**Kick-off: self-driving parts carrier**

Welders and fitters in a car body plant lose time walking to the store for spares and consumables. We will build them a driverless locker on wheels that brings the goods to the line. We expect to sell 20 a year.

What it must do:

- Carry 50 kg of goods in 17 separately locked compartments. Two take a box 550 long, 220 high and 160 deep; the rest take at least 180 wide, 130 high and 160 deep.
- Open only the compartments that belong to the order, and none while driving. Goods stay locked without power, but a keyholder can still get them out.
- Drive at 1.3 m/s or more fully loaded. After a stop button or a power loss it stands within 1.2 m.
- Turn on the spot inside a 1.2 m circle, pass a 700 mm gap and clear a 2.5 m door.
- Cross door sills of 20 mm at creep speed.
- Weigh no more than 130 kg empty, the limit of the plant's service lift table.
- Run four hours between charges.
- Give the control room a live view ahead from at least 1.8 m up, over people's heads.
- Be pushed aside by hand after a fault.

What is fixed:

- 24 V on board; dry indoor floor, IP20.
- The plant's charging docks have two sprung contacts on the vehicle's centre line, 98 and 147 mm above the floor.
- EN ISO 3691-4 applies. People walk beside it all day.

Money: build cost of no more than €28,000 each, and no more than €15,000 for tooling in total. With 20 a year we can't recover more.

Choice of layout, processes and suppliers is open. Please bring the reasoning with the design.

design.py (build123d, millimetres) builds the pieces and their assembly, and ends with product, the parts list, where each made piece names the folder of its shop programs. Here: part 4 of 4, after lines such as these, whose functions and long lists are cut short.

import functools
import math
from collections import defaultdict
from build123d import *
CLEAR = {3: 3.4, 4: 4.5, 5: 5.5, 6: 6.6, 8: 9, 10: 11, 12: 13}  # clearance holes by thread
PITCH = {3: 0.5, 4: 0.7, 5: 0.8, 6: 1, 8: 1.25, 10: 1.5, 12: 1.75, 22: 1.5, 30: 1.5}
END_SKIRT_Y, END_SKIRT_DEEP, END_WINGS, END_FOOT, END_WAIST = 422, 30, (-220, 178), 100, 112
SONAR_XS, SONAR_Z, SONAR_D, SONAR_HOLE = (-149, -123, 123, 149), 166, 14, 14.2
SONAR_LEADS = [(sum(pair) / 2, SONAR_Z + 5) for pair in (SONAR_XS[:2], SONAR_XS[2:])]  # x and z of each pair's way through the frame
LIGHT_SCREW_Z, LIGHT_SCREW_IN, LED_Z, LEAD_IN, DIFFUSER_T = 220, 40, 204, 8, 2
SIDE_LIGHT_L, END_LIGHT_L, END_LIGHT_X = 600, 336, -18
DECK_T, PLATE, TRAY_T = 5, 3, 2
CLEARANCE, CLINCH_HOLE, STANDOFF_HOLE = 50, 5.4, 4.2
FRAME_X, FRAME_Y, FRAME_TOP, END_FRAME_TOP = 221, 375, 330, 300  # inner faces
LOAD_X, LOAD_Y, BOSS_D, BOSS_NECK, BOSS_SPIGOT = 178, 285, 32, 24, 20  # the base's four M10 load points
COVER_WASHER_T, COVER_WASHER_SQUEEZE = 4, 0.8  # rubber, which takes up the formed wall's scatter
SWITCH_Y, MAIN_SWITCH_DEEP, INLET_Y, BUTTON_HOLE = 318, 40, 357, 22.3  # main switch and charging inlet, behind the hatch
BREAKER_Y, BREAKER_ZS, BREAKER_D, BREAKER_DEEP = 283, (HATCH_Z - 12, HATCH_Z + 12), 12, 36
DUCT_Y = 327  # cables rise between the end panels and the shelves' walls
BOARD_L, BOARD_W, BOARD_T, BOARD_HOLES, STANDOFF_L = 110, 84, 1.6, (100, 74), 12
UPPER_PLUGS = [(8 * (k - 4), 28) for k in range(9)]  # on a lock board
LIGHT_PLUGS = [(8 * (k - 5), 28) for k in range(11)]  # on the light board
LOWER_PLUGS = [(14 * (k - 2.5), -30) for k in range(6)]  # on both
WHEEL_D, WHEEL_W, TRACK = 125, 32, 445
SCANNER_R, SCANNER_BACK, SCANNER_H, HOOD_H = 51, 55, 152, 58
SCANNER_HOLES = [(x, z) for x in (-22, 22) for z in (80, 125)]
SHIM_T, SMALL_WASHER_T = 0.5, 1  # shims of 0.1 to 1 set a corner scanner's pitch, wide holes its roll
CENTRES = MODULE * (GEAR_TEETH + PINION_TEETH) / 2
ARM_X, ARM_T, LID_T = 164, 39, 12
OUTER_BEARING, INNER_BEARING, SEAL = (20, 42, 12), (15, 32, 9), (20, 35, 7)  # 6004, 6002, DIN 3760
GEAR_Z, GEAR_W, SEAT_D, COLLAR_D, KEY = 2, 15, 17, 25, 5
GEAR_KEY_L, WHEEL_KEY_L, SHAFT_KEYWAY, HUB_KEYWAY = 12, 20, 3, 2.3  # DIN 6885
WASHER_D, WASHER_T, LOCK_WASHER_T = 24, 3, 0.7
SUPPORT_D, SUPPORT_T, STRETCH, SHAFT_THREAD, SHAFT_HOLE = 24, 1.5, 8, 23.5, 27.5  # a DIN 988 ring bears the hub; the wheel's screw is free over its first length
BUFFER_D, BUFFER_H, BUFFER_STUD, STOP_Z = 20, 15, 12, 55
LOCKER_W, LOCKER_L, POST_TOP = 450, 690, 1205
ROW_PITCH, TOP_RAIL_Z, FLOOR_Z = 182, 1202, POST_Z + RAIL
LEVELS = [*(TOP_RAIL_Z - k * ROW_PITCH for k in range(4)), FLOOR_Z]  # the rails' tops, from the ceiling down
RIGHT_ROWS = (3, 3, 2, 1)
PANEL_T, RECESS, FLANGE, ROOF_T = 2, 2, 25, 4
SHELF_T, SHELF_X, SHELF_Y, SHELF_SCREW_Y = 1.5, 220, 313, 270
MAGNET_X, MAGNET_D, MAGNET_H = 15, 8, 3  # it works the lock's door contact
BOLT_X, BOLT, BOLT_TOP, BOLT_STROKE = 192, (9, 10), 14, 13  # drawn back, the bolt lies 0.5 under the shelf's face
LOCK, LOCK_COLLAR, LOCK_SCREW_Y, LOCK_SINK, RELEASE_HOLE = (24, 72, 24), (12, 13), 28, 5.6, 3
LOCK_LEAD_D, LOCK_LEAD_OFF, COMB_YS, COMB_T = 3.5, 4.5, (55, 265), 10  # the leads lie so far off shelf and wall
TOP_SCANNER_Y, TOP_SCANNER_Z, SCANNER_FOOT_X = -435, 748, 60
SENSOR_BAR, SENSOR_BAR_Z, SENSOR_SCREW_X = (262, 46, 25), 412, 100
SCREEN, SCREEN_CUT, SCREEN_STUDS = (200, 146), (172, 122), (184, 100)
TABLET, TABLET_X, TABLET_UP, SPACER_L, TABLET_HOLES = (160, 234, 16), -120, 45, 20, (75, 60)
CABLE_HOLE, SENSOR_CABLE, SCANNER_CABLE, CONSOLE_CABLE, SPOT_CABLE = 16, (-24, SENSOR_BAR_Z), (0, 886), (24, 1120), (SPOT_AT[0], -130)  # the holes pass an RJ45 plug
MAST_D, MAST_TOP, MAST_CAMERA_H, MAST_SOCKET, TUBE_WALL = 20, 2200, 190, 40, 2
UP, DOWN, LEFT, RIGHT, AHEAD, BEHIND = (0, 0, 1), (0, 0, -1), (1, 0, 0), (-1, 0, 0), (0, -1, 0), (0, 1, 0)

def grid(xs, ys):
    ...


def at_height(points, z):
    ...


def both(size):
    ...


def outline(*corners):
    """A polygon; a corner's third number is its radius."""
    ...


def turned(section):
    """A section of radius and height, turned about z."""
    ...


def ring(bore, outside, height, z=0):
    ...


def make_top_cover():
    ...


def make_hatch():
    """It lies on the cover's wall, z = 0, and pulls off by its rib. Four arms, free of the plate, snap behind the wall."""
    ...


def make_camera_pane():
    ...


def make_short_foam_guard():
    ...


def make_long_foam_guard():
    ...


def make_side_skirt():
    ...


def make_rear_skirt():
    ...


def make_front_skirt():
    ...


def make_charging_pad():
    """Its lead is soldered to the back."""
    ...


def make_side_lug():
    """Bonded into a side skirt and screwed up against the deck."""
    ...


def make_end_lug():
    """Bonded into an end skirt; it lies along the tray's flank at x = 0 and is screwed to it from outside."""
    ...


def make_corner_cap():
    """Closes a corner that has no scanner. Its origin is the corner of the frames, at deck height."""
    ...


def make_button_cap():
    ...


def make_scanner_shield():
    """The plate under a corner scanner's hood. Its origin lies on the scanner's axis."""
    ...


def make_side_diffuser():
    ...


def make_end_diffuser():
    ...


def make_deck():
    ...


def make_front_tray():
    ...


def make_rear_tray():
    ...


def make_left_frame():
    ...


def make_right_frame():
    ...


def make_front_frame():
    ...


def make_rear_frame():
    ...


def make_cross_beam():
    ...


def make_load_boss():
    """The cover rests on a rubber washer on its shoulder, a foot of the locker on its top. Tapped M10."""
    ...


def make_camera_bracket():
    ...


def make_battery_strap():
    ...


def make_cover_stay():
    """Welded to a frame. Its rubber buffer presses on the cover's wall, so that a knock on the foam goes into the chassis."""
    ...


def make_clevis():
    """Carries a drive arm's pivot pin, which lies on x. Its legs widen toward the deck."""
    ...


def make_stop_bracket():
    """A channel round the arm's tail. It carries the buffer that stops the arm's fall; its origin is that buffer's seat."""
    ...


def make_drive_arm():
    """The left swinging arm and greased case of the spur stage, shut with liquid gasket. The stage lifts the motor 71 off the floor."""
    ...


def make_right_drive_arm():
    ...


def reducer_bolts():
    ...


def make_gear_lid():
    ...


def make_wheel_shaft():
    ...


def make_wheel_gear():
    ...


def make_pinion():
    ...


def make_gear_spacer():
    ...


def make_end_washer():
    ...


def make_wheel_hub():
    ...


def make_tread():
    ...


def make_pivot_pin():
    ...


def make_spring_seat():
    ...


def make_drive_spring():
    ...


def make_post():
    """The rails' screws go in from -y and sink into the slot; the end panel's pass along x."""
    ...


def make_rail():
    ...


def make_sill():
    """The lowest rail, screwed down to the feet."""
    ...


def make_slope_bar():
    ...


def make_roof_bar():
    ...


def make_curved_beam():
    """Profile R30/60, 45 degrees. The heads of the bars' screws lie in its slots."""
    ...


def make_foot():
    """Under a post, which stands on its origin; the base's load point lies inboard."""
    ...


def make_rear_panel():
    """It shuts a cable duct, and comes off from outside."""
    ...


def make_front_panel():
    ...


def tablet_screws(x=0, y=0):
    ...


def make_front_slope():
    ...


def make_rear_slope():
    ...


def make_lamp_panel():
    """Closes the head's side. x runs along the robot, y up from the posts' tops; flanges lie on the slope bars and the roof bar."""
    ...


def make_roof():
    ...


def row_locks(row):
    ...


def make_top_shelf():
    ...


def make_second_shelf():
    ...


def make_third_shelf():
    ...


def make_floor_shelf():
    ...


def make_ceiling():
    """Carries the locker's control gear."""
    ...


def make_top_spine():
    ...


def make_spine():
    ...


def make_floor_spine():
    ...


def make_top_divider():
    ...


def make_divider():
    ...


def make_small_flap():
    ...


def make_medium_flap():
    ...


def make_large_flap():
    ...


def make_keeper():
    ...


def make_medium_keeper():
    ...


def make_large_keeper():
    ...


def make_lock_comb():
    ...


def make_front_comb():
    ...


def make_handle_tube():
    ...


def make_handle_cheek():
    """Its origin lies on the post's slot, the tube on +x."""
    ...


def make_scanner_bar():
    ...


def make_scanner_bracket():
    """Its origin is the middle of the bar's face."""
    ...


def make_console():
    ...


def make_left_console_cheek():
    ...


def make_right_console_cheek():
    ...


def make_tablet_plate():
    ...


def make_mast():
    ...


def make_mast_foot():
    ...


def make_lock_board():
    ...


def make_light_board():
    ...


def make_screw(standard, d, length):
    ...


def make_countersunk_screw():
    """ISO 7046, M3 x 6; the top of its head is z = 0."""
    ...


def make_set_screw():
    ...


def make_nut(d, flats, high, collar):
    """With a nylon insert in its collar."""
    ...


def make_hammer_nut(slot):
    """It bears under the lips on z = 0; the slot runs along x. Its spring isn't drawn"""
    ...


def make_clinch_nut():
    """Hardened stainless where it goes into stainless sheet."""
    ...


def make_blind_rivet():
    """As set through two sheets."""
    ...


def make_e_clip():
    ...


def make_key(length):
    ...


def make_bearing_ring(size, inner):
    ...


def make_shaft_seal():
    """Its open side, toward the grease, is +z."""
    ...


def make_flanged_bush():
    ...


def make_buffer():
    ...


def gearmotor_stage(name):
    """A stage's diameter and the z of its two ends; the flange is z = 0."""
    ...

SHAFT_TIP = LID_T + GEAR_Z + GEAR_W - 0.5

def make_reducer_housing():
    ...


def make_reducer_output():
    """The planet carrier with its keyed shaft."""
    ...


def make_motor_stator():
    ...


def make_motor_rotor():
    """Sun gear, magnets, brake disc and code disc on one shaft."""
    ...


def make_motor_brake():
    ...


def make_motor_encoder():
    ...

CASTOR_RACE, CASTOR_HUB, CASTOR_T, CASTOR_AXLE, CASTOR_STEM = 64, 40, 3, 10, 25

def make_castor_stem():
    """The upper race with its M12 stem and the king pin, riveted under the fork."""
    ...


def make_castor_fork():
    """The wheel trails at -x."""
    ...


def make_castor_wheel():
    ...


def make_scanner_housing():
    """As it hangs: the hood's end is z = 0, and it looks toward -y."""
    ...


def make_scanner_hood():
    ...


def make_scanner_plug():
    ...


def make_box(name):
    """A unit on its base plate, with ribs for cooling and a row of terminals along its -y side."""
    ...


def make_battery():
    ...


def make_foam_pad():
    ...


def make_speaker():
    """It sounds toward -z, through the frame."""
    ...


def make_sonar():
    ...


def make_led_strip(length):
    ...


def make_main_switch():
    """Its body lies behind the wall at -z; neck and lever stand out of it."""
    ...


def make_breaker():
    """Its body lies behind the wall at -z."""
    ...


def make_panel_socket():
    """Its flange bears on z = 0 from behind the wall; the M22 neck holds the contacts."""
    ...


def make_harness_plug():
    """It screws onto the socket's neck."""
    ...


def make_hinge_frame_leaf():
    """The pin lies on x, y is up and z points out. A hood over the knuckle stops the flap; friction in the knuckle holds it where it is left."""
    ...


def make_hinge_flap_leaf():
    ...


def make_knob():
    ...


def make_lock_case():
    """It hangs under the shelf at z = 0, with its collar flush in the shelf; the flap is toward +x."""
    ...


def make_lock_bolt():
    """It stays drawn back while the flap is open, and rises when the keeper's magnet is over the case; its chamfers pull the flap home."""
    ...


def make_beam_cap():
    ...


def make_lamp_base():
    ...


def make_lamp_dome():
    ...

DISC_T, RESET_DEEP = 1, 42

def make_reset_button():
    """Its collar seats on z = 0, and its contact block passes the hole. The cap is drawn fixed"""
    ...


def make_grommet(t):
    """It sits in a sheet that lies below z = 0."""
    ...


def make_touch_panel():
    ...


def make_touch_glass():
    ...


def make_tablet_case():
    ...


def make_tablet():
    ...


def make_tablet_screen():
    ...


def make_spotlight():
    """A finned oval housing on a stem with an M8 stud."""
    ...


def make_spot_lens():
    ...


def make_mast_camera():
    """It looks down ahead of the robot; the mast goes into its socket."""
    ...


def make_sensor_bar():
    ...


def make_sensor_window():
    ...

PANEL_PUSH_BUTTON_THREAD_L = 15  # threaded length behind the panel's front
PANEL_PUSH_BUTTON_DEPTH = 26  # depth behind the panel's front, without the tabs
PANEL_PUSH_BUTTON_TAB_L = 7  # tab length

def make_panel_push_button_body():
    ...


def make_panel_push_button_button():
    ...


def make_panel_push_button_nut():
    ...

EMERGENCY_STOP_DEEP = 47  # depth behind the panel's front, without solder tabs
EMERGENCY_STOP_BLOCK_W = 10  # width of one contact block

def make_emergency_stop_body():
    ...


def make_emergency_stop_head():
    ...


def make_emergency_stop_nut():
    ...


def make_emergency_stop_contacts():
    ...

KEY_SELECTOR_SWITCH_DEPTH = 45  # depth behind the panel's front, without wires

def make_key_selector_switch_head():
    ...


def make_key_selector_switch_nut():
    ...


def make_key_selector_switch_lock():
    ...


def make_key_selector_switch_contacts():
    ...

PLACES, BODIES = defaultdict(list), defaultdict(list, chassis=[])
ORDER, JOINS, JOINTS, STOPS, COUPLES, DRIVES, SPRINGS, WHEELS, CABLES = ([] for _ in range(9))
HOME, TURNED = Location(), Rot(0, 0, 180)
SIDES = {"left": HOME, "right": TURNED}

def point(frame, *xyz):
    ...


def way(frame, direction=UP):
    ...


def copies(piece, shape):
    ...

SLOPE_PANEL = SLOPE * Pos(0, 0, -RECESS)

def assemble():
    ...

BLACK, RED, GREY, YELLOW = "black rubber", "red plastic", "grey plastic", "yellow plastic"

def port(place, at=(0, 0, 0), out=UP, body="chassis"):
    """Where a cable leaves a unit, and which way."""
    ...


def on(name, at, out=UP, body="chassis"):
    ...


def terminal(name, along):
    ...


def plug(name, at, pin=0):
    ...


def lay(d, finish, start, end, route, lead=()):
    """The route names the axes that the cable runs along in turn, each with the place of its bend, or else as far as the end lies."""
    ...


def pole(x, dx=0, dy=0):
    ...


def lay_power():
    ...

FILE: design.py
def lay_drives():
    """Each lead rises from its swinging motor in a lane of its own, and runs across, free to flex, for 90 or more."""
    motor, safety, free = "Motor controller-1", "Safety controller-1", "z200 x-120"

    def stage(side, name, lane):
        d, low, top = gearmotor_stage(name)
        x, z = way(SIDES[side], LEFT)[0] * (ARM_X - LID_T + (low + top) / 2), WHEEL_D / 2 + CENTRES + math.sqrt(d**2 / 4 - lane**2)
        return port(HOME, (x, lane, z), UP, f"{side} arm")

    for side, name, d, finish, lane in (("left", "motor", 7, BLACK, 20), ("right", "motor", 7, BLACK, -20), ("left", "encoder", 4, GREY, 6), ("right", "encoder", 4, GREY, -6)):
        lay(d, finish, stage(side, name, lane), terminal(motor, -lane), "z")
    lay(4, YELLOW, stage("right", "brake", 20), terminal(safety, -48), "z200 x-122 y z")
    lay(4, YELLOW, stage("right", "encoder", 13), terminal(safety, -40), "z200 x-120 z y")
    lay(4, YELLOW, stage("left", "encoder", 0), terminal(safety, -32), "z200 x-142 z x-114 y")
    lay(4, YELLOW, stage("left", "brake", -13), terminal(safety, -24), "z200 x-134 z x-106 y")
    lay(4, YELLOW, terminal("Contactor-1", 0), terminal(safety, -16), "x148 z284 y46 x-100 y z")
    lay(4, YELLOW, terminal("Contactor-2", 0), terminal(safety, -8), "x132 z202 y44 x-116 y z")
    lay(4, YELLOW, terminal(motor, -46), terminal(safety, 0), "x-100 y")
    lay(4, GREY, terminal(motor, -36), terminal("Computer-1", 42), "x170 z166 x-154 y z")
    lay(4, BLACK, plug("Light board-1", LOWER_PLUGS[5]), terminal(motor, -58), "z200 y x166 z")


SCANNER_LEAD = (0, 35, SCANNER_H)


def lay_base():
    board, safety, computer, socket = "Light board-1", "Safety controller-1", "Computer-1", lambda x, y: on("Harness socket-1", (x, y, -16), DOWN)
    sonar = lambda number: on(f"Sonar-{number}", (0, 0, -20), DOWN)
    lay(5, YELLOW, on("Scanner plug-1", SCANNER_LEAD), terminal(safety, 8), "z342 y34 x-118 y z")
    lay(5, YELLOW, on("Scanner plug-2", SCANNER_LEAD), terminal(safety, 48), "z342 x-120 y z")
    lay(4, YELLOW, socket(-6, 0), terminal(safety, 16), "z278 x-106 y z")
    lay(3, YELLOW, terminal("Charger-1", 0), terminal(safety, 32), "x128 y204 z202 y266 x-96 z y")
    lay(4, GREY, terminal("Router-1", 36), terminal(safety, 24), "x-124 z266 y z")
    lay(4, GREY, socket(0, -6), terminal("Router-1", -18), "z302 y-270 x-170 y z")
    lay(4, GREY, terminal("Router-1", -36), terminal(computer, 30), "x-166 z266 y z")
    lay(4, BLACK, plug(board, LOWER_PLUGS[1]), terminal("Router-1", 18), "z194 y48 x-146 y z")
    lay(4, BLACK, plug(board, LOWER_PLUGS[2]), terminal(safety, 40), "z186 x132 y260 x-106 y z")
    lay(4, BLACK, plug(board, LOWER_PLUGS[3]), terminal("Converter-1", 10), "z194 x132 y270 x-146 z y")
    lay(5, BLACK, plug(board, LOWER_PLUGS[4]), socket(6, 2), "z194 x138 z300 y x")
    lay(4, BLACK, terminal("Converter-1", -10), terminal(computer, 18), "x-166 z166 y z")
    lay(4, BLACK, on("Depth camera-1", (0, 0, 0), DOWN), terminal(computer, -42), "y-368 x-166 z y")
    lay(3, BLACK, on("Speaker-1", (0, -14, 28)), terminal(computer, -6), "y334 x-112 y z")
    lay(3, GREY, pole(0), terminal(computer, 6), "z244 y200 x-100 z y")
    lay(3, GREY, terminal("Control supply-1", -16), terminal(computer, -30), "y330 x-160 z166 y z")
    lay(3, GREY, on("Start button-1", (0, 0, -PANEL_PUSH_BUTTON_DEPTH - PANEL_PUSH_BUTTON_TAB_L), DOWN), terminal("Control supply-1", -30), "y66 x y330 z")
    lay(3, GREY, plug(board, LIGHT_PLUGS[0]), terminal(computer, -18), "z188 y48 x-148 y z")
    lay(3, GREY, sonar(1), plug(board, LIGHT_PLUGS[6]), "x60 z208 x100 y z182 x")
    lay(3, GREY, sonar(2), plug(board, LIGHT_PLUGS[5]), "x64 z182 x100 y x")
    lay(3, GREY, sonar(3), plug(board, LIGHT_PLUGS[4]), "y-18 z252 x106 y z186 x", to_grommet(0))
    lay(3, GREY, sonar(4), plug(board, LIGHT_PLUGS[3]), "y-354 x108 z208 y x", to_grommet(1))
    lay(3, GREY, sonar(5), plug(board, LIGHT_PLUGS[2]), "y-354 z250 y", to_grommet(2))
    lay(3, GREY, sonar(6), plug(board, LIGHT_PLUGS[1]), "y-350 x108 z204 y-328 z182 y x", to_grommet(3))
    side, end = (0, 0, LEAD_IN - SIDE_LIGHT_L / 2), (0, 0, END_LIGHT_L / 2 - LEAD_IN)
    lay(3, BLACK, on("Side LED strip-1", side, RIGHT), plug(board, LIGHT_PLUGS[10]), "x y")
    lay(3, BLACK, on("End LED strip-2", end, RIGHT), plug(board, LIGHT_PLUGS[9]), "y360 z182 y x")
    lay(3, BLACK, on("Side LED strip-2", side, RIGHT), plug(board, LIGHT_PLUGS[8]), "x116 z178 y z204 x")
    lay(3, BLACK, on("End LED strip-1", end, RIGHT), plug(board, LIGHT_PLUGS[7]), "y-362 x158 y z182 x")


def to_grommet(k):
    """A front sonar's lead swerves to the hole that it shares with its neighbour."""
    x, (hole_x, hole_z) = SONAR_XS[k], SONAR_LEADS[k // 2]
    return [Vector(x, 26 - END_SKIRT_Y, SONAR_Z), Vector(hole_x + (x - hole_x) / 5, -FRAME_Y - 8, hole_z - 1)]


OVER_CEILING, OVER_BOARDS = 1193.5, 1222

def lay_locks():
    """Each lead has a lane of its own under the shelf and up the rear duct; in a row the rearmost takes the outer lane."""
    for number, side in enumerate(both(1), 1):
        locks = [(row, y) for row in range(len(RIGHT_ROWS)) for hand, y in row_locks(row)[::-1] if hand == side]
        for (row, y), at in zip(locks, UPPER_PLUGS[::-side]):
            start = port(HOME, (side * (BOLT_X + 7.5 - LOCK[0]), y, LEVELS[row + 1] - LOCK_LEAD_OFF), (-side, 0, 0))
            lay(LOCK_LEAD_D, GREY, start, plug(f"Lock board-{number}", at), f"x y{SHELF_Y + LOCK_LEAD_OFF} z{OVER_CEILING} y215 z{OVER_BOARDS} y")


def lay_head():
    block, control, lamp = "Terminal block-1", "Locker controller-1", lambda number: on(f"Lamp base-{number}", (0, 0, -18), DOWN)
    stop = lambda number, channel: on(f"Stop contacts-{number}", (channel * EMERGENCY_STOP_BLOCK_W / 2, 0, -EMERGENCY_STOP_DEEP), DOWN)
    key = lambda number, channel: on(f"Key switch contacts-{number}", (channel * 10, 15, 2 - KEY_SELECTOR_SWITCH_DEPTH), DOWN)
    reset = lambda side: on("Reset button-1", (side * 4, 0, -RESET_DEEP), DOWN)
    lay(9, BLACK, on("Harness plug-1", (0, 0, 54)), terminal(block, 14), "z1197 y-250 x138 y-150 x z1264 y")
    lay(4, BLACK, on("Mast camera-1", (0, 0, MAST_SOCKET), DOWN), terminal(control, -8), "z1310 z1250 x-36 y x")
    lay(5, BLACK, on("Scanner housing-3", (0, SCANNER_BACK, SCANNER_CABLE[1] - TOP_SCANNER_Z), BEHIND), terminal(block, -10), f"y{-DUCT_Y} z{OVER_CEILING} y-250 z1244 x36 y-120 x y")
    lay(4, GREY, port(HOME, (SENSOR_CABLE[0], RECESS - LOCKER_L / 2, SENSOR_CABLE[1]), BEHIND), terminal(control, -24), f"y{-DUCT_Y} z{OVER_CEILING} y-164 z1250 y")
    lay(4, GREY, on("Touch panel-1", (CONSOLE_CABLE[0], 15, -28), DOWN), terminal(control, 24), f"y{-DUCT_Y} z{OVER_CEILING} y-162 z1250 y")
    slack = [Vector(point(SLOPE_PANEL, TABLET_X, y, z)) for y, z in ((TABLET_UP - TABLET[1] / 2 - 30, 32), (TABLET_UP - TABLET[1] / 2 - 30, 11), (0, 11), (0, -30))]
    lay(3, BLACK, on("Tablet case-1", (0, -TABLET[1] / 2, 10), AHEAD), terminal("Converter-2", -10), "x-162 y x", slack)
    lay(3, BLACK, on("Spotlight-1", (0, 12, 14), BEHIND), plug("Lock board-2", LOWER_PLUGS[5]), f"y{SPOT_CABLE[1]} z1308 x192 y x")
    lay(4, YELLOW, stop(1, -1), terminal(block, 40), "x z1264 y")
    lay(4, YELLOW, stop(1, 1), terminal(block, 45), "y-46 x y")
    lay(4, YELLOW, stop(2, -1), terminal(block, -48), "y104 x y")
    lay(4, YELLOW, stop(2, 1), terminal(block, -54), "y96 z1202 x z1236 y")
    lay(3, YELLOW, key(1, -1), terminal(block, 31), "x y")
    lay(3, YELLOW, key(1, 1), terminal(block, 35), "y-222 x y")
    lay(3, YELLOW, key(2, -1), terminal(block, -36), "x y")
    lay(3, YELLOW, key(2, 1), terminal(block, -42), "y222 x y")
    lay(2, YELLOW, reset(1), terminal(block, 51), "y x")
    lay(2, YELLOW, reset(-1), terminal(block, 56), "y40 z1224 x y")
    lay(4, BLACK, plug("Lock board-1", LOWER_PLUGS[0]), terminal(block, -62), "z1238 x y")
    lay(4, BLACK, plug("Lock board-2", LOWER_PLUGS[0]), terminal(block, 62), "z1238 x y")
    lay(4, BLACK, terminal("Converter-2", 10), terminal(block, -30), "z1244 x y")
    lay(5, GREY, terminal(control, 8), terminal(block, 26), "z1254 x-28 y-80 x y")
    lay(3, GREY, plug("Lock board-1", LOWER_PLUGS[1]), terminal(control, -44), "z1232 x-68 y z1254 x")
    lay(3, GREY, plug("Lock board-2", LOWER_PLUGS[1]), terminal(control, 44), "z1252 x y")
    lay(3, BLACK, lamp(1), plug("Lock board-2", LOWER_PLUGS[3]), "x y")
    lay(3, BLACK, lamp(2), plug("Lock board-2", LOWER_PLUGS[4]), "x z1224 y")
    lay(3, BLACK, lamp(3), plug("Lock board-1", LOWER_PLUGS[2]), "x z1226 y")
    lay(3, BLACK, lamp(4), plug("Lock board-1", LOWER_PLUGS[3]), "x-152 y-120 x z1214 y")
    lay(3, BLACK, lamp(5), plug("Lock board-2", LOWER_PLUGS[2]), "x44 y x")
    lay(3, BLACK, lamp(6), plug("Lock board-1", LOWER_PLUGS[5]), "x-50 z1228 y x")


def lay_cables():
    lay_power()
    lay_drives()
    lay_base()
    lay_locks()
    lay_head()


# ---------------------------------------------------------------- the product

ORANGE = "#f58a00 paint"
GEARMOTOR_NAME = "brushless gear motor 24 V 250 W, 3500 rpm, planetary reducer 10:1, spring brake 0.5 N m, double encoder"
CASTOR_NAME = "swivel castor, stem M12 x 25, 125 x 32 polyurethane, ball bearings, 100 kg"
SCANNER_NAME = "safety laser scanner 24 V 6 W, 270 degrees"
HINGE_NAME = "plastic friction hinge 26 x 36 for profile 20, holds 0.7 N m at any angle, stop at 100 degrees"
LOCK_NAME = "motor bolt lock 24 V 4 W, stroke 13, worm drive 60 N, with driver, reed door contact 5 mT and bolt contact in series, and hand release"
LAMP_NAME = "LED dome lamp 50 mm, green, 24 V 1 W, M30"
STOP_NAME = "emergency stop button 22 mm, 40 mm head, twist release, 2 NC"
KEY_NAME = "panel key switch 22 mm, 2 positions, maintained, 1 NO and 1 NC"
START_NAME = "panel push button 16 mm, momentary, flush, 3 A"
SENSOR_NAME = "near-field sensor bar 24 V 3 W"
TOUCH_NAME = "7-inch touch panel 24 V 8 W"
TABLET_NAME = "8-inch tablet 5 V 8 W in a protective case"
SPOT_NAME = "twin blue LED warning spotlight 24 V 6 W"


def made(folder, material, finish):
    return {"folder": folder, "material": material, "finish": finish}


def bought(name, material, finish, grams, threads=(), **more):
    return {"bought": name, "material": material, "finish": finish, "grams": grams, **({"threads": threads} if threads else {}), **more}


def tapped(d, points, along, deep, male=False, pitch=None):
    return [{"male": male, "d": d, "pitch": pitch or PITCH[d], "from": list(Vector(p)), "to": list(Vector(p) + Vector(along) * deep)} for p in points]


def stud(d, points, along, long, pitch=None):
    return tapped(d, points, along, long, True, pitch)


def station(distance, *flaps):
    """It drives to a station, frees flaps for the operator and locks them again."""
    every = lambda part, to: {f"{part} {number}": to for number in flaps}
    return [
        {"move": {"roll": distance}, "seconds": 1.2},
        {"move": every("bolt", BOLT_STROKE), "light": True, "seconds": 0.3},
        {"move": every("flap", 90), "seconds": 0.7},
        {"move": every("flap", 0), "seconds": 0.6},
        {"move": every("bolt", 0), "seconds": 0.3},
    ]


if __name__ == "__main__":
    assemble()
    lay_cables()
    assembly = Compound(children=[
        *copies("Deck", make_deck()),  # Deck
        *copies("Front tray", make_front_tray()),  # Front tray
        *copies("Rear tray", make_rear_tray()),  # Rear tray
        *copies("Clevis", make_clevis()),  # Clevis
        *copies("Left frame", make_left_frame()),  # Left frame
        *copies("Right frame", make_right_frame()),  # Right frame
        *copies("Front frame", make_front_frame()),  # Front frame
        *copies("Rear frame", make_rear_frame()),  # Rear frame
        *copies("Cross beam", make_cross_beam()),  # Cross beam
        *copies("Load boss", make_load_boss()),  # Load boss
        *copies("Camera bracket", make_camera_bracket()),  # Camera bracket
        *copies("Stop bracket", make_stop_bracket()),  # Stop bracket
        *copies("Cover stay", make_cover_stay()),  # Cover stay
        *copies("Scanner shield", make_scanner_shield()),  # Scanner shield
        *copies("Battery strap", make_battery_strap()),  # Battery strap
        *copies("Side lug", make_side_lug()),  # Side lug
        *copies("End lug", make_end_lug()),  # End lug
        *copies("End washer", make_end_washer()),  # End washer
        *copies("Keeper", make_keeper()),  # Keeper
        *copies("Medium keeper", make_medium_keeper()),  # Medium keeper
        *copies("Large keeper", make_large_keeper()),  # Large keeper
        *copies("Console", make_console()),  # Console
        *copies("Left console cheek", make_left_console_cheek()),  # Left console cheek
        *copies("Right console cheek", make_right_console_cheek()),  # Right console cheek
        *copies("Scanner bracket", make_scanner_bracket()),  # Scanner bracket
        *copies("Drive arm", make_drive_arm()),  # Drive arm
        *copies("Right drive arm", make_right_drive_arm()),  # Right drive arm
        *copies("Gear lid", make_gear_lid()),  # Gear lid
        *copies("Wheel hub", make_wheel_hub()),  # Wheel hub
        *copies("Mast foot", make_mast_foot()),  # Mast foot
        *copies("Wheel shaft", make_wheel_shaft()),  # Wheel shaft
        *copies("Pivot pin", make_pivot_pin()),  # Pivot pin
        *copies("Gear spacer", make_gear_spacer()),  # Gear spacer
        *copies("Wheel gear", make_wheel_gear()),  # Wheel gear
        *copies("Pinion", make_pinion()),  # Pinion
        *copies("Tread", make_tread()),  # Tread
        *copies("Spring seat", make_spring_seat()),  # Spring seat
        *copies("Drive spring", make_drive_spring()),  # Drive spring
        *copies("Top cover", make_top_cover()),  # Top cover
        *copies("Side skirt", make_side_skirt()),  # Side skirt
        *copies("Front skirt", make_front_skirt()),  # Front skirt
        *copies("Rear skirt", make_rear_skirt()),  # Rear skirt
        *copies("Corner cap", make_corner_cap()),  # Corner cap
        *copies("Button cap", make_button_cap()),  # Button cap
        *copies("Hatch", make_hatch()),  # Hatch
        *copies("Lock comb", make_lock_comb()),  # Lock comb
        *copies("Front comb", make_front_comb()),  # Front comb
        *copies("Camera pane", make_camera_pane()),  # Camera pane
        *copies("Side diffuser", make_side_diffuser()),  # Side diffuser
        *copies("End diffuser", make_end_diffuser()),  # End diffuser
        *copies("Charging pad", make_charging_pad()),  # Charging pad
        *copies("Post", make_post()),  # Post
        *copies("Rail", make_rail()),  # Rail
        *copies("Sill", make_sill()),  # Sill
        *copies("Slope bar", make_slope_bar()),  # Slope bar
        *copies("Roof bar", make_roof_bar()),  # Roof bar
        *copies("Curved beam", make_curved_beam()),  # Curved beam
        *copies("Handle tube", make_handle_tube()),  # Handle tube
        *copies("Mast", make_mast()),  # Mast
        *copies("Foot", make_foot()),  # Foot
        *copies("Top shelf", make_top_shelf()),  # Top shelf
        *copies("Second shelf", make_second_shelf()),  # Second shelf
        *copies("Third shelf", make_third_shelf()),  # Third shelf
        *copies("Floor shelf", make_floor_shelf()),  # Floor shelf
        *copies("Ceiling", make_ceiling()),  # Ceiling
        *copies("Top spine", make_top_spine()),  # Top spine
        *copies("Spine", make_spine()),  # Spine
        *copies("Floor spine", make_floor_spine()),  # Floor spine
        *copies("Top divider", make_top_divider()),  # Top divider
        *copies("Divider", make_divider()),  # Divider
        *copies("Handle cheek", make_handle_cheek()),  # Handle cheek
        *copies("Scanner bar", make_scanner_bar()),  # Scanner bar
        *copies("Front panel", make_front_panel()),  # Front panel
        *copies("Rear panel", make_rear_panel()),  # Rear panel
        *copies("Front slope", make_front_slope()),  # Front slope
        *copies("Rear slope", make_rear_slope()),  # Rear slope
        *copies("Lamp panel", make_lamp_panel()),  # Lamp panel
        *copies("Roof", make_roof()),  # Roof
        *copies("Tablet plate", make_tablet_plate()),  # Tablet plate
        *copies("Small flap", make_small_flap()),  # Small flap
        *copies("Medium flap", make_medium_flap()),  # Medium flap
        *copies("Large flap", make_large_flap()),  # Large flap
        *copies("Lock board", make_lock_board()),  # Lock board
        *copies("Light board", make_light_board()),  # Light board
        *copies("Screw M3x6", make_screw("ISO7380", 3, 6)),  # Screw M3x6
        *copies("Screw M4x6", make_screw("ISO7380", 4, 6)),  # Screw M4x6
        *copies("Screw M4x8", make_screw("ISO7380", 4, 8)),  # Screw M4x8
        *copies("Screw M4x10", make_screw("ISO7380", 4, 10)),  # Screw M4x10
        *copies("Screw M4x12", make_screw("ISO7380", 4, 12)),  # Screw M4x12
        *copies("Screw M4x30", make_screw("ISO7380", 4, 30)),  # Screw M4x30
        *copies("Screw M5x8", make_screw("ISO7380", 5, 8)),  # Screw M5x8
        *copies("Screw M5x10", make_screw("ISO7380", 5, 10)),  # Screw M5x10
        *copies("Screw M5x12", make_screw("ISO7380", 5, 12)),  # Screw M5x12
        *copies("Screw M5x30", make_screw("ISO7380", 5, 30)),  # Screw M5x30
        *copies("Screw M6x16", make_screw("ISO7380", 6, 16)),  # Screw M6x16
        *copies("Screw M6x25", make_screw("ISO7380", 6, 25)),  # Screw M6x25
        *copies("Screw M8x12", make_screw("ISO7380", 8, 12)),  # Screw M8x12
        *copies("Screw M8x20", make_screw("ISO7380", 8, 20)),  # Screw M8x20
        *copies("Screw M10x20", make_screw("ISO7380", 10, 20)),  # Screw M10x20
        *copies("Cap screw M4x25", make_screw("ISO4762", 4, 25)),  # Cap screw M4x25
        *copies("Cap screw M5x16", make_screw("ISO4762", 5, 16)),  # Cap screw M5x16
        *copies("Cap screw M5x20", make_screw("ISO4762", 5, 20)),  # Cap screw M5x20
        *copies("Cap screw M5x35", make_screw("ISO4762", 5, 35)),  # Cap screw M5x35
        *copies("Set screw M5x6", make_set_screw()),  # Set screw M5x6
        *copies("Nut M4", make_nut(4, 7, 3.2, 1.8)),  # Nut M4
        *copies("Nut M6", make_nut(6, 10, 5.2, 1.8)),  # Nut M6
        *copies("Nut M8", make_nut(8, 13, 6.8, 2.4)),  # Nut M8
        *copies("Nut M12", make_nut(12, 18, 10.8, 3.6)),  # Nut M12
        *copies("Washer M12", ring(CLEAR[12], 24, 2.5)),  # Washer M12
        *copies("Washer M5", ring(5.3, 10, SMALL_WASHER_T)),  # Washer M5
        *copies("Magnet 8x3", turned(outline((0, 0), (MAGNET_D / 2, 0, 0.2), (MAGNET_D / 2, MAGNET_H, 0.2), (0, MAGNET_H)))),  # Magnet 8x3
        *copies("Clinch nut M4", make_clinch_nut()),  # Clinch nut M4
        *copies("Standoff M3x12", ring(3, STANDOFF_HOLE, STANDOFF_L)),  # Standoff M3x12
        *copies("Hard clinch nut M4", make_clinch_nut()),  # Hard clinch nut M4
        *copies("Hard standoff M3x12", ring(3, STANDOFF_HOLE, STANDOFF_L)),  # Hard standoff M3x12
        *copies("Dowel 4x16", turned(outline((0, 0), (2, 0, 0.4), (2, 16, 0.4), (0, 16)))),  # Dowel 4x16
        *copies("E-clip 10", make_e_clip()),  # E-clip 10
        *copies("Bearing 6004 inner ring", make_bearing_ring(OUTER_BEARING, True)),  # Bearing 6004 inner ring
        *copies("Bearing 6004 outer ring", make_bearing_ring(OUTER_BEARING, False)),  # Bearing 6004 outer ring
        *copies("Bearing 6002 inner ring", make_bearing_ring(INNER_BEARING, True)),  # Bearing 6002 inner ring
        *copies("Bearing 6002 outer ring", make_bearing_ring(INNER_BEARING, False)),  # Bearing 6002 outer ring
        *copies("Slot nut 6", make_hammer_nut(6)),  # Slot nut 6
        *copies("Slot nut 8", make_hammer_nut(8)),  # Slot nut 8
        *copies("Countersunk screw M3x6", make_countersunk_screw()),  # Countersunk screw M3x6
        *copies("Ring nut M12", ring(BREAKER_D, 16, 3)),  # Ring nut M12
        *copies("Ring nut M22", ring(22, 29, 6)),  # Ring nut M22
        *copies("Ring nut M30", ring(30, 38, 6)),  # Ring nut M30
        *copies("Blind rivet", make_blind_rivet()),  # Blind rivet
        *copies("Panel grommet", make_grommet(PANEL_T)),  # Panel grommet
        *copies("Roof grommet", make_grommet(ROOF_T)),  # Roof grommet
        *copies("Lead grommet", make_grommet(PLATE)),  # Lead grommet
        *copies("Spacer 8x20", ring(4.3, 8, SPACER_L)),  # Spacer 8x20
        *copies("Key 5x12", make_key(GEAR_KEY_L)),  # Key 5x12
        *copies("Key 5x20", make_key(WHEEL_KEY_L)),  # Key 5x20
        *copies("Shaft seal", make_shaft_seal()),  # Shaft seal
        *copies("Pivot bush", make_flanged_bush()),  # Pivot bush
        *copies("Buffer", make_buffer()),  # Buffer
        *copies("Lock washer", ring(6.4, 10, LOCK_WASHER_T)),  # Lock washer
        *copies("Support ring", ring(SEAT_D + 0.05, SUPPORT_D, SUPPORT_T)),  # Support ring
        *copies("Shim ring", ring(5.1, 10, SHIM_T)),  # Shim ring
        *copies("Cover washer", ring(BOSS_NECK, BOSS_D, COVER_WASHER_T)),  # Cover washer
        *copies("Foam pad", make_foam_pad()),  # Foam pad
        *copies("Reducer housing", make_reducer_housing()),  # Reducer housing
        *copies("Reducer output", make_reducer_output()),  # Reducer output
        *copies("Motor stator", make_motor_stator()),  # Motor stator
        *copies("Motor rotor", make_motor_rotor()),  # Motor rotor
        *copies("Motor brake", make_motor_brake()),  # Motor brake
        *copies("Motor encoder", make_motor_encoder()),  # Motor encoder
        *copies("Castor stem", make_castor_stem()),  # Castor stem
        *copies("Castor fork", make_castor_fork()),  # Castor fork
        *copies("Castor wheel", make_castor_wheel()),  # Castor wheel
        *copies("Scanner housing", make_scanner_housing()),  # Scanner housing
        *copies("Scanner hood", make_scanner_hood()),  # Scanner hood
        *copies("Scanner plug", make_scanner_plug()),  # Scanner plug
        *copies("Battery", make_battery()),  # Battery
        *copies("Motor controller", make_box("Motor controller")),  # Motor controller
        *copies("Contactor", make_box("Contactor")),  # Contactor
        *copies("Charger", make_box("Charger")),  # Charger
        *copies("Computer", make_box("Computer")),  # Computer
        *copies("Router", make_box("Router")),  # Router
        *copies("Safety controller", make_box("Safety controller")),  # Safety controller
        *copies("Converter", make_box("Converter")),  # Converter
        *copies("Main fuse", make_box("Main fuse")),  # Main fuse
        *copies("Control supply", make_box("Control supply")),  # Control supply
        *copies("Brake chopper", make_box("Brake chopper")),  # Brake chopper
        *copies("Precharge resistor", make_box("Precharge resistor")),  # Precharge resistor
        *copies("Depth camera", make_box("Depth camera")),  # Depth camera
        *copies("Locker controller", make_box("Locker controller")),  # Locker controller
        *copies("Terminal block", make_box("Terminal block")),  # Terminal block
        *copies("Speaker", make_speaker()),  # Speaker
        *copies("Sonar", make_sonar()),  # Sonar
        *copies("Side LED strip", make_led_strip(SIDE_LIGHT_L - LEAD_IN)),  # Side LED strip
        *copies("End LED strip", make_led_strip(END_LIGHT_L - LEAD_IN)),  # End LED strip
        *copies("Main switch", make_main_switch()),  # Main switch
        *copies("Breaker", make_breaker()),  # Breaker
        *copies("Start button", make_panel_push_button_body()),  # Start button
        *copies("Start button cap", make_panel_push_button_button()),  # Start button cap
        *copies("Start button nut", make_panel_push_button_nut()),  # Start button nut
        *copies("Charging inlet", make_panel_socket()),  # Charging inlet
        *copies("Harness socket", make_panel_socket()),  # Harness socket
        *copies("Harness plug", make_harness_plug()),  # Harness plug
        *copies("Short foam guard", make_short_foam_guard()),  # Short foam guard
        *copies("Long foam guard", make_long_foam_guard()),  # Long foam guard
        *copies("Hinge frame leaf", make_hinge_frame_leaf()),  # Hinge frame leaf
        *copies("Hinge flap leaf", make_hinge_flap_leaf()),  # Hinge flap leaf
        *copies("Knob", make_knob()),  # Knob
        *copies("Lock case", make_lock_case()),  # Lock case
        *copies("Lock bolt", make_lock_bolt()),  # Lock bolt
        *copies("Beam cap", make_beam_cap()),  # Beam cap
        *copies("Lamp base", make_lamp_base()),  # Lamp base
        *copies("Lamp dome", make_lamp_dome()),  # Lamp dome
        *copies("Stop disc", ring(BUTTON_HOLE, 90, DISC_T)),  # Stop disc
        *copies("Stop button", make_emergency_stop_body()),  # Stop button
        *copies("Stop head", make_emergency_stop_head()),  # Stop head
        *copies("Stop nut", make_emergency_stop_nut()),  # Stop nut
        *copies("Stop contacts", make_emergency_stop_contacts()),  # Stop contacts
        *copies("Key switch", make_key_selector_switch_head()),  # Key switch
        *copies("Key switch nut", make_key_selector_switch_nut()),  # Key switch nut
        *copies("Key switch lock", make_key_selector_switch_lock()),  # Key switch lock
        *copies("Key switch contacts", make_key_selector_switch_contacts()),  # Key switch contacts
        *copies("Reset button", make_reset_button()),  # Reset button
        *copies("Touch panel", make_touch_panel()),  # Touch panel
        *copies("Touch glass", make_touch_glass()),  # Touch glass
        *copies("Tablet case", make_tablet_case()),  # Tablet case
        *copies("Tablet", make_tablet()),  # Tablet
        *copies("Tablet screen", make_tablet_screen()),  # Tablet screen
        *copies("Spotlight", make_spotlight()),  # Spotlight
        *copies("Spot lens", make_spot_lens()),  # Spot lens
        *copies("Mast camera", make_mast_camera()),  # Mast camera
        *copies("Sensor window", make_sensor_window()),  # Sensor window
        *copies("Sensor bar", make_sensor_bar()),  # Sensor bar
    ])

    product = {
        "name": "Survival parts delivery robot",
        "yearly": 20,
        "pieces": {
            "Deck": made("deck", "stainless steel 304", "stainless steel"),
            "Front tray": made("front_tray", "stainless steel 304", "stainless steel"),
            "Rear tray": made("rear_tray", "stainless steel 304", "stainless steel"),
            "Clevis": made("clevis", "stainless steel 304", "stainless steel"),
            "Left frame": made("left_frame", "stainless steel 304", "stainless steel"),
            "Right frame": made("right_frame", "stainless steel 304", "stainless steel"),
            "Front frame": made("front_frame", "stainless steel 304", "stainless steel"),
            "Rear frame": made("rear_frame", "stainless steel 304", "stainless steel"),
            "Cross beam": made("cross_beam", "stainless steel 304", "stainless steel"),
            "Load boss": made("load_boss", "stainless steel 304", "stainless steel"),
            "Camera bracket": made("camera_bracket", "stainless steel 304", "stainless steel"),
            "Stop bracket": made("stop_bracket", "stainless steel 304", "stainless steel"),
            "Cover stay": made("cover_stay", "stainless steel 304", "stainless steel"),
            "Scanner shield": made("scanner_shield", "stainless steel 304", "black paint"),
            "Battery strap": made("battery_strap", "stainless steel 304", "stainless steel"),
            "Side lug": made("side_lug", "stainless steel 304", "stainless steel"),
            "End lug": made("end_lug", "stainless steel 304", "stainless steel"),
            "End washer": made("end_washer", "stainless steel 304", "stainless steel"),
            "Keeper": made("keeper", "stainless steel 304", "stainless steel"),
            "Medium keeper": made("medium_keeper", "stainless steel 304", "stainless steel"),
            "Large keeper": made("large_keeper", "stainless steel 304", "stainless steel"),
            "Console": made("console", "stainless steel 304", "stainless steel"),
            "Left console cheek": made("left_console_cheek", "stainless steel 304", "stainless steel"),
            "Right console cheek": made("right_console_cheek", "stainless steel 304", "stainless steel"),
            "Scanner bracket": made("scanner_bracket", "stainless steel 304", "stainless steel"),
            "Drive arm": made("drive_arm", "aluminium 6061-T6", "aluminium"),
            "Right drive arm": made("right_drive_arm", "aluminium 6061-T6", "aluminium"),
            "Gear lid": made("gear_lid", "aluminium 6061-T6", "aluminium"),
            "Wheel hub": made("wheel_hub", "aluminium 6061-T6", "aluminium"),
            "Mast foot": made("mast_foot", "aluminium 6061-T6", "aluminium"),
            "Wheel shaft": made("wheel_shaft", "alloy steel 42CrMo4", "steel"),
            "Pivot pin": made("pivot_pin", "stainless steel 303", "stainless steel"),
            "Gear spacer": made("gear_spacer", "stainless steel 303", "stainless steel"),
            "Wheel gear": made("wheel_gear", "alloy steel 42CrMo4", "steel"),
            "Pinion": made("pinion", "alloy steel 42CrMo4", "steel"),
            "Tread": made("tread", "TPU", "dark grey plastic"),
            "Spring seat": made("spring_seat", "acetal (POM)", "black plastic"),
            "Drive spring": made("drive_spring", "spring steel", "blackened steel"),
            "Top cover": made("top_cover", "ABS", "white plastic"),
            "Side skirt": made("side_skirt", "ABS", "white plastic"),
            "Front skirt": made("front_skirt", "ABS", "white plastic"),
            "Rear skirt": made("rear_skirt", "ABS", "white plastic"),
            "Corner cap": made("corner_cap", "PA12", "black plastic"),
            "Button cap": made("button_cap", "PA12", "black plastic"),
            "Hatch": made("hatch", "PA12", "white plastic"),
            "Lock comb": made("lock_comb", "PA12", "black plastic"),
            "Front comb": made("front_comb", "PA12", "black plastic"),
            "Camera pane": made("camera_pane", "acrylic", "#1c2630 plastic"),
            "Side diffuser": made("side_diffuser", "PC", "#5fdcff plastic"),
            "End diffuser": made("end_diffuser", "PC", "#5fdcff plastic"),
            "Charging pad": made("charging_pad", "brass C360", "nickel"),
            "Post": made("post", "aluminium 6063-T6", "aluminium"),
            "Rail": made("rail", "aluminium 6063-T6", "aluminium"),
            "Sill": made("sill", "aluminium 6063-T6", "aluminium"),
            "Slope bar": made("slope_bar", "aluminium 6063-T6", "aluminium"),
            "Roof bar": made("roof_bar", "aluminium 6063-T6", "aluminium"),
            "Curved beam": made("curved_beam", "aluminium 6063-T6", "aluminium"),
            "Handle tube": made("handle_tube", "aluminium 6063-T6", "aluminium"),
            "Mast": made("mast", "aluminium 6063-T6", "aluminium"),
            "Foot": made("foot", "mild steel S235", "zinc steel"),
            "Top shelf": made("top_shelf", "aluminium 5052-H32", "aluminium"),
            "Second shelf": made("second_shelf", "aluminium 5052-H32", "aluminium"),
            "Third shelf": made("third_shelf", "aluminium 5052-H32", "aluminium"),
            "Floor shelf": made("floor_shelf", "aluminium 5052-H32", "aluminium"),
            "Ceiling": made("ceiling", "aluminium 5052-H32", "aluminium"),
            "Top spine": made("top_spine", "aluminium 5052-H32", "aluminium"),
            "Spine": made("spine", "aluminium 5052-H32", "aluminium"),
            "Floor spine": made("floor_spine", "aluminium 5052-H32", "aluminium"),
            "Top divider": made("top_divider", "aluminium 5052-H32", "aluminium"),
            "Divider": made("divider", "aluminium 5052-H32", "aluminium"),
            "Handle cheek": made("handle_cheek", "aluminium 5052-H32", "aluminium"),
            "Scanner bar": made("scanner_bar", "aluminium 5052-H32", "aluminium"),
            "Front panel": made("front_panel", "aluminium 5052-H32", ORANGE),
            "Rear panel": made("rear_panel", "aluminium 5052-H32", ORANGE),
            "Front slope": made("front_slope", "aluminium 5052-H32", ORANGE),
            "Rear slope": made("rear_slope", "aluminium 5052-H32", ORANGE),
            "Lamp panel": made("lamp_panel", "aluminium 5052-H32", ORANGE),
            "Roof": made("roof", "aluminium 5052-H32", ORANGE),
            "Tablet plate": made("tablet_plate", "aluminium 5052-H32", ORANGE),
            "Small flap": made("small_flap", "aluminium 5052-H32", ORANGE),
            "Medium flap": made("medium_flap", "aluminium 5052-H32", ORANGE),
            "Large flap": made("large_flap", "aluminium 5052-H32", ORANGE),
            "Lock board": made("lock_board", "FR4", "green plastic"),
            "Light board": made("light_board", "FR4", "green plastic"),
            "Screw M3x6": {"bought": "ISO7380 M3x6"},
            "Screw M4x6": {"bought": "ISO7380 M4x6"},
            "Screw M4x8": {"bought": "ISO7380 M4x8"},
            "Screw M4x10": {"bought": "ISO7380 M4x10"},
            "Screw M4x12": {"bought": "ISO7380 M4x12"},
            "Screw M4x30": {"bought": "ISO7380 M4x30"},
            "Screw M5x8": {"bought": "ISO7380 M5x8"},
            "Screw M5x10": {"bought": "ISO7380 M5x10"},
            "Screw M5x12": {"bought": "ISO7380 M5x12"},
            "Screw M5x30": {"bought": "ISO7380 M5x30"},
            "Screw M6x16": {"bought": "ISO7380 M6x16"},
            "Screw M6x25": {"bought": "ISO7380 M6x25"},
            "Screw M8x12": {"bought": "ISO7380 M8x12"},
            "Screw M8x20": {"bought": "ISO7380 M8x20"},
            "Screw M10x20": {"bought": "ISO7380 M10x20"},
            "Cap screw M4x25": {"bought": "ISO4762 M4x25"},
            "Cap screw M5x16": {"bought": "ISO4762 M5x16"},
            "Cap screw M5x20": {"bought": "ISO4762 M5x20"},
            "Cap screw M5x35": {"bought": "ISO4762 M5x35"},
            "Set screw M5x6": {"bought": "ISO4026 M5x6"},
            "Nut M4": {"bought": "ISO10511 M4"},
            "Nut M6": {"bought": "ISO7040 M6"},
            "Nut M8": {"bought": "ISO7040 M8"},
            "Nut M12": {"bought": "ISO7040 M12"},
            "Washer M12": {"bought": "ISO7089 M12"},
            "Washer M5": {"bought": "ISO7089 M5"},
            "Magnet 8x3": {"bought": "MAGNET 8x3"},
            "Clinch nut M4": {"bought": "CLINCH M4"},
            "Standoff M3x12": {"bought": "STANDOFF M3x12"},
            "Hard clinch nut M4": {"bought": "CLINCH M4", "material": "hardened stainless steel", "finish": "stainless steel"},
            "Hard standoff M3x12": {"bought": "STANDOFF M3x12", "material": "hardened stainless steel", "finish": "stainless steel"},
            "Dowel 4x16": {"bought": "ISO2338 4x16"},
            "E-clip 10": {"bought": "DIN6799 10"},
            "Bearing 6004 inner ring": {"bought": "BEARING 6004"},
            "Bearing 6004 outer ring": {"bought": "BEARING 6004"},
            "Bearing 6002 inner ring": {"bought": "BEARING 6002"},
            "Bearing 6002 outer ring": {"bought": "BEARING 6002"},
            "Slot nut 6": bought("hammer nut with holding spring for profile 20, slot 6, M4, steel", "mild steel", "zinc steel", 1.2, tapped(4, [(0, 0, 1.3)], DOWN, 4.4)),
            "Slot nut 8": bought("hammer nut with holding spring for profile 30, slot 8, M5, steel", "mild steel", "zinc steel", 3.6, tapped(5, [(0, 0, 1.6)], DOWN, 5.8)),
            "Countersunk screw M3x6": bought("countersunk screw ISO 7046, M3 x 6, stainless", "stainless steel", "stainless steel", 0.35, stud(3, [(0, 0, -1.65)], DOWN, 4.35)),
            "Ring nut M12": bought("ring nut M12 x 1 for panel devices", "brass", "nickel", 2, tapped(BREAKER_D, [(0, 0)], UP, 3, pitch=1)),
            "Ring nut M22": bought("ring nut M22 x 1.5 for panel devices", "PA6", "grey plastic", 4, tapped(22, [(0, 0)], UP, 6)),
            "Ring nut M30": bought("ring nut M30 x 1.5 for panel devices", "PA6", "black plastic", 5, tapped(30, [(0, 0)], UP, 6)),
            "Blind rivet": bought("dome-head blind rivet 3.2 x 6, set in a stack of 3", "aluminium", "aluminium", 0.3, set=True),
            "Panel grommet": bought("slit snap-in cable grommet, hole 16, bore 12, for sheet 2", "rubber", "black rubber", 1.1),
            "Roof grommet": bought("slit snap-in cable grommet, hole 16, bore 12, for sheet 4", "rubber", "black rubber", 1.3),
            "Lead grommet": bought("slit snap-in cable grommet, hole 16, bore 12, for sheet 3", "rubber", "black rubber", 1.2),
            "Spacer 8x20": bought("spacer sleeve 8 x 4.3 x 20, aluminium", "aluminium", "aluminium", 2),
            "Key 5x12": bought("parallel key DIN6885 A 5 x 5 x 12, steel C45", "steel C45", "bright steel", 2.1),
            "Key 5x20": bought("parallel key DIN6885 A 5 x 5 x 20, steel C45", "steel C45", "bright steel", 3.7),
            "Shaft seal": bought("rotary shaft seal 20 x 35 x 7, type A, nbr", "rubber", "black rubber", 10),
            "Pivot bush": bought("flanged composite bush 12 x 14 x 12, flange 20", "mild steel strip with sintered bronze and PTFE lining", "tin-plated steel", 4.9),
            "Buffer": bought("rubber bump stop 20 x 15, stud M6 x 12", "rubber", "black rubber", 12, stud(6, [(0, 0)], DOWN, BUFFER_STUD)),
            "Lock washer": bought("serrated safety washer 6.4 x 10 x 0.7, spring steel", "spring steel", "blackened steel", 0.25),
            "Support ring": bought("support ring DIN 988 S 17 x 24 x 1.5, hardened", "spring steel", "bright steel", 2.6),
            "Shim ring": bought("shim ring 5 x 10 x 0.5, steel, DIN 988", "steel", "bright steel", 0.2),
            "Cover washer": bought("rubber washer 24 x 32 x 4, EPDM", "rubber", "black rubber", 1.6),
            "Foam pad": bought("self-adhesive foam pad 30 x 30 x 5, EPDM", "foam", "black rubber", 0.6),
            "Reducer housing": bought(GEARMOTOR_NAME, "steel", "steel", 620, tapped(5, [(x, y - CENTRES) for x, y in reducer_bolts()], DOWN, 11)),
            "Reducer output": bought(GEARMOTOR_NAME, "steel", "steel", 300, tapped(6, [(0, 0, SHAFT_TIP)], DOWN, 15)),
            "Motor stator": bought(GEARMOTOR_NAME, "steel", "black paint", 950),
            "Motor rotor": bought(GEARMOTOR_NAME, "steel", "steel", 400),
            "Motor brake": bought(GEARMOTOR_NAME, "steel", "zinc steel", 380),
            "Motor encoder": bought(GEARMOTOR_NAME, "PA6", "black plastic", 40),
            "Castor stem": bought(CASTOR_NAME, "zinc steel", "zinc steel", 190, stud(12, [(0, 0)], UP, CASTOR_STEM)),
            "Castor fork": bought(CASTOR_NAME, "zinc steel", "zinc steel", 430),
            "Castor wheel": bought(CASTOR_NAME, "rubber", "#555a5e plastic", 400),
            "Scanner housing": bought(SCANNER_NAME, "aluminium", "#f5cd00 paint", 900, tapped(5, [(x, SCANNER_BACK, z) for x, z in SCANNER_HOLES], AHEAD, 9)),
            "Scanner hood": bought(SCANNER_NAME, "PC", "black plastic", 200),
            "Scanner plug": bought(SCANNER_NAME, "aluminium", "black paint", 100),
            "Battery": bought("lithium-ion battery pack 24 V 40 Ah with protection board, thermistor and CAN gauge", "ABS", "black plastic", 8000),
            "Motor controller": bought("two-channel brushless motor controller 24 V, 2 x 30 A, with its own logic supply input", "aluminium", "dark grey paint", 650),
            "Contactor": bought("DC contactor 24 V 80 A with mirror contact", "PA6", "grey plastic", 350),
            "Charger": bought("sealed lithium-ion charger module 29.4 V 10 A, two DC inputs with blocking diodes, status contacts", "aluminium", "aluminium", 900),
            "Computer": bought("fanless computer 19 V 30 W with gyroscope", "aluminium", "black paint", 700),
            "Router": bought("wireless router 24 V 5 W", "ABS", "white plastic", 200),
            "Safety controller": bought("safety controller 24 V with motion monitor for two encoders", "PC", "#f5cd00 plastic", 650),
            "Converter": bought("adjustable DC converter, 24 V in, 5 to 19 V out, 60 W", "aluminium", "aluminium", 180),
            "Main fuse": bought("fuse holder with bolt-down fuse 50 A 32 V", "PA6", "black plastic", 70),
            "Control supply": bought("buck-boost DC supply, 18 to 36 V in, 24 V 200 W out, with button input and shutdown signal", "aluminium", "aluminium", 320),
            "Brake chopper": bought("brake chopper with its resistor, 31 V, 500 W for a second", "aluminium", "aluminium", 220),
            "Precharge resistor": bought("wire-wound resistor 22 ohm 50 W in an aluminium case", "aluminium", "aluminium", 35),
            "Depth camera": bought("3D depth camera, USB 5 V 2 W", "aluminium", "black paint", 110),
            "Locker controller": bought("compact programmable controller 24 V 5 W, with Ethernet switch and RS-485", "PC", "dark grey plastic", 420),
            "Terminal block": bought("terminal block with 40 spring terminals 250 V 16 A, on a base plate", "PA6", "grey plastic", 220),
            "Speaker": bought("full-range loudspeaker 66 x 66 x 28, 8 ohm, 5 W", "zinc steel", "black paint", 120),
            "Sonar": bought("ultrasonic range sensor 14 mm, 5 V", "ABS", "dark grey plastic", 8),
            "Side LED strip": bought("self-adhesive RGB LED strip 24 V 6 W, cut to 592", "FR4", "white plastic", 14),
            "End LED strip": bought("self-adhesive RGB LED strip 24 V 3 W, cut to 328", "FR4", "white plastic", 8),
            "Main switch": bought("battery isolator switch 100 A 32 V, M22 neck", "PA6", "red plastic", 140, stud(22, [(0, 0)], UP, 11)),
            "Breaker": bought("thermal circuit breaker 12 A 32 V, push to reset, M12 neck", "PA6", "black plastic", 20, stud(BREAKER_D, [(0, 0)], UP, 10, 1)),
            "Start button": bought(START_NAME, "stainless steel 304", "stainless steel", 13.7, stud(16, [(0, 0)], DOWN, PANEL_PUSH_BUTTON_THREAD_L, 1)),
            "Start button cap": bought(START_NAME, "stainless steel 304", "#e8dc78 plastic", 2.3),
            "Start button nut": bought(START_NAME, "nickel brass", "nickel", 2.4, tapped(16, [(0, 0, -2)], DOWN, 3, pitch=1)),
            "Charging inlet": bought("panel socket M22, 2 poles 20 A and 2 pilot contacts", "zinc", "nickel", 35, stud(22, [(0, 0)], UP, 18)),
            "Harness socket": bought("panel socket M22, 19 poles, keyed", "zinc", "nickel", 35, stud(22, [(0, 0)], UP, 18)),

            "Harness plug": bought("cable plug M22, 19 poles, keyed", "zinc", "black plastic", 60, tapped(22, [(0, 0, 11)], UP, 7)),
            "Short foam guard": bought("self-adhesive foam edge guard 42 x 22, cut to 0.27 m", "foam", "#f0b000 plastic", 35),
            "Long foam guard": bought("self-adhesive foam edge guard 42 x 22, cut to 2.4 m", "foam", "#f0b000 plastic", 300),
            "Hinge frame leaf": bought(HINGE_NAME, "PA6-GF30", "black plastic", 6),
            "Hinge flap leaf": bought(HINGE_NAME, "PA6-GF30", "black plastic", 4),
            "Knob": bought("tapered knob 18 x 30, M4 insert", "PA6", "black plastic", 7, tapped(4, [(0, 0)], UP, 10)),
            "Lock case": bought(LOCK_NAME, "zinc steel", "zinc steel", 110, tapped(3, at_height(grid([0], both(LOCK_SCREW_Y)), -0.7), DOWN, 6.3)),
            "Lock bolt": bought(LOCK_NAME, "zinc steel", "nickel", 15),
            "Beam cap": bought("end cap for profile R30/60, 45 degrees", "PA6", "black plastic", 3),
            "Lamp base": bought(LAMP_NAME, "PC", "black plastic", 35, stud(30, [(0, 0)], DOWN, 18)),
            "Lamp dome": bought(LAMP_NAME, "PC", "#22f08a plastic", 20),
            "Stop disc": bought("legend disc 90 mm for a stop button", "PVC", "#f2c828 plastic", 8),
            "Stop button": bought(STOP_NAME, "pa6", "black plastic", 14, stud(22, [(0, 0, -13)], UP, 12.5)),
            "Stop head": bought(STOP_NAME, "pa6", "red plastic", 14),
            "Stop nut": bought(STOP_NAME, "pa6", "grey plastic", 4, tapped(22, [(0, 0, -8)], UP, 6)),
            "Stop contacts": bought(STOP_NAME, "pa6", "grey plastic", 28),
            "Key switch": bought(KEY_NAME, "pa6", "light grey plastic", 12, stud(22, [(0, 0, -2)], DOWN, 14)),
            "Key switch nut": bought(KEY_NAME, "pa6", "grey plastic", 2.5, tapped(22, [(0, 0, -2)], DOWN, 5)),
            "Key switch lock": bought(KEY_NAME, "zinc alloy", "chrome", 24),
            "Key switch contacts": bought(KEY_NAME, "pa6", "grey plastic", 30),
            "Reset button": bought("panel push button 22 mm, 1 NO", "PA6", "black plastic", 35, stud(22, [(0, 0)], DOWN, 14)),
            "Touch panel": bought(TOUCH_NAME, "ABS", "#5d6670 plastic", 520, stud(4, grid(both(SCREEN_STUDS[0] / 2), both(SCREEN_STUDS[1] / 2)), DOWN, 8)),
            "Touch glass": bought(TOUCH_NAME, "glass", "#e8ecee plastic", 60),
            "Tablet case": bought(TABLET_NAME, "ABS", "#00b488 plastic", 190, tapped(4, tablet_screws(0, -TABLET_UP), UP, 8)),
            "Tablet": bought(TABLET_NAME, "aluminium", "white plastic", 300),
            "Tablet screen": bought(TABLET_NAME, "glass", "#2c4444 plastic", 50),
            "Spotlight": bought(SPOT_NAME, "aluminium", "#3e4654 paint", 620, stud(8, [(0, 0)], DOWN, 14)),
            "Spot lens": bought(SPOT_NAME, "PC", "#f2f4ff plastic", 15),
            "Mast camera": bought("3D camera in a pole-top housing, 24 V 3 W, Ethernet", "aluminium", "light grey paint", 380, tapped(5, [(0, -16, MAST_SOCKET / 2)], BEHIND, 5.9)),
            "Sensor window": bought(SENSOR_NAME, "PC", "#c4c8cc plastic", 8),
            "Sensor bar": bought(SENSOR_NAME, "ABS", "#565b62 plastic", 320, tapped(4, grid(both(SENSOR_SCREW_X), [0]), UP, 9)),
        },
        "bodies": BODIES,
        "joins": JOINS,
        "joints": JOINTS,
        "stops": STOPS,
        "couples": COUPLES,
        "springs": SPRINGS,
        "drives": DRIVES,
        "rolls": {"along": AHEAD, "wheels": WHEELS},
        "tools": [{"on": "Floor shelf-1", "at": [0, 0, FLOOR_Z + SHELF_T], "payload_kg": 50}],  # the goods are spread over all four shelves
        "carries": [{"on": [f"{name} shelf-1"], "newtons": newtons} for name, newtons in (("Top", 80), ("Second", 100), ("Third", 120), ("Floor", 200))],
        "cables": CABLES,
        "order": ORDER,
        "show": [*station(700, 2, 7), *station(1400, 9, 13)],
        "spec": {"size": [None, None, MAST_TOP], "grams": 115000, "volts": 24, "ip": 20},  # 65 kg of base and an estimate of 50 for the locker
    }
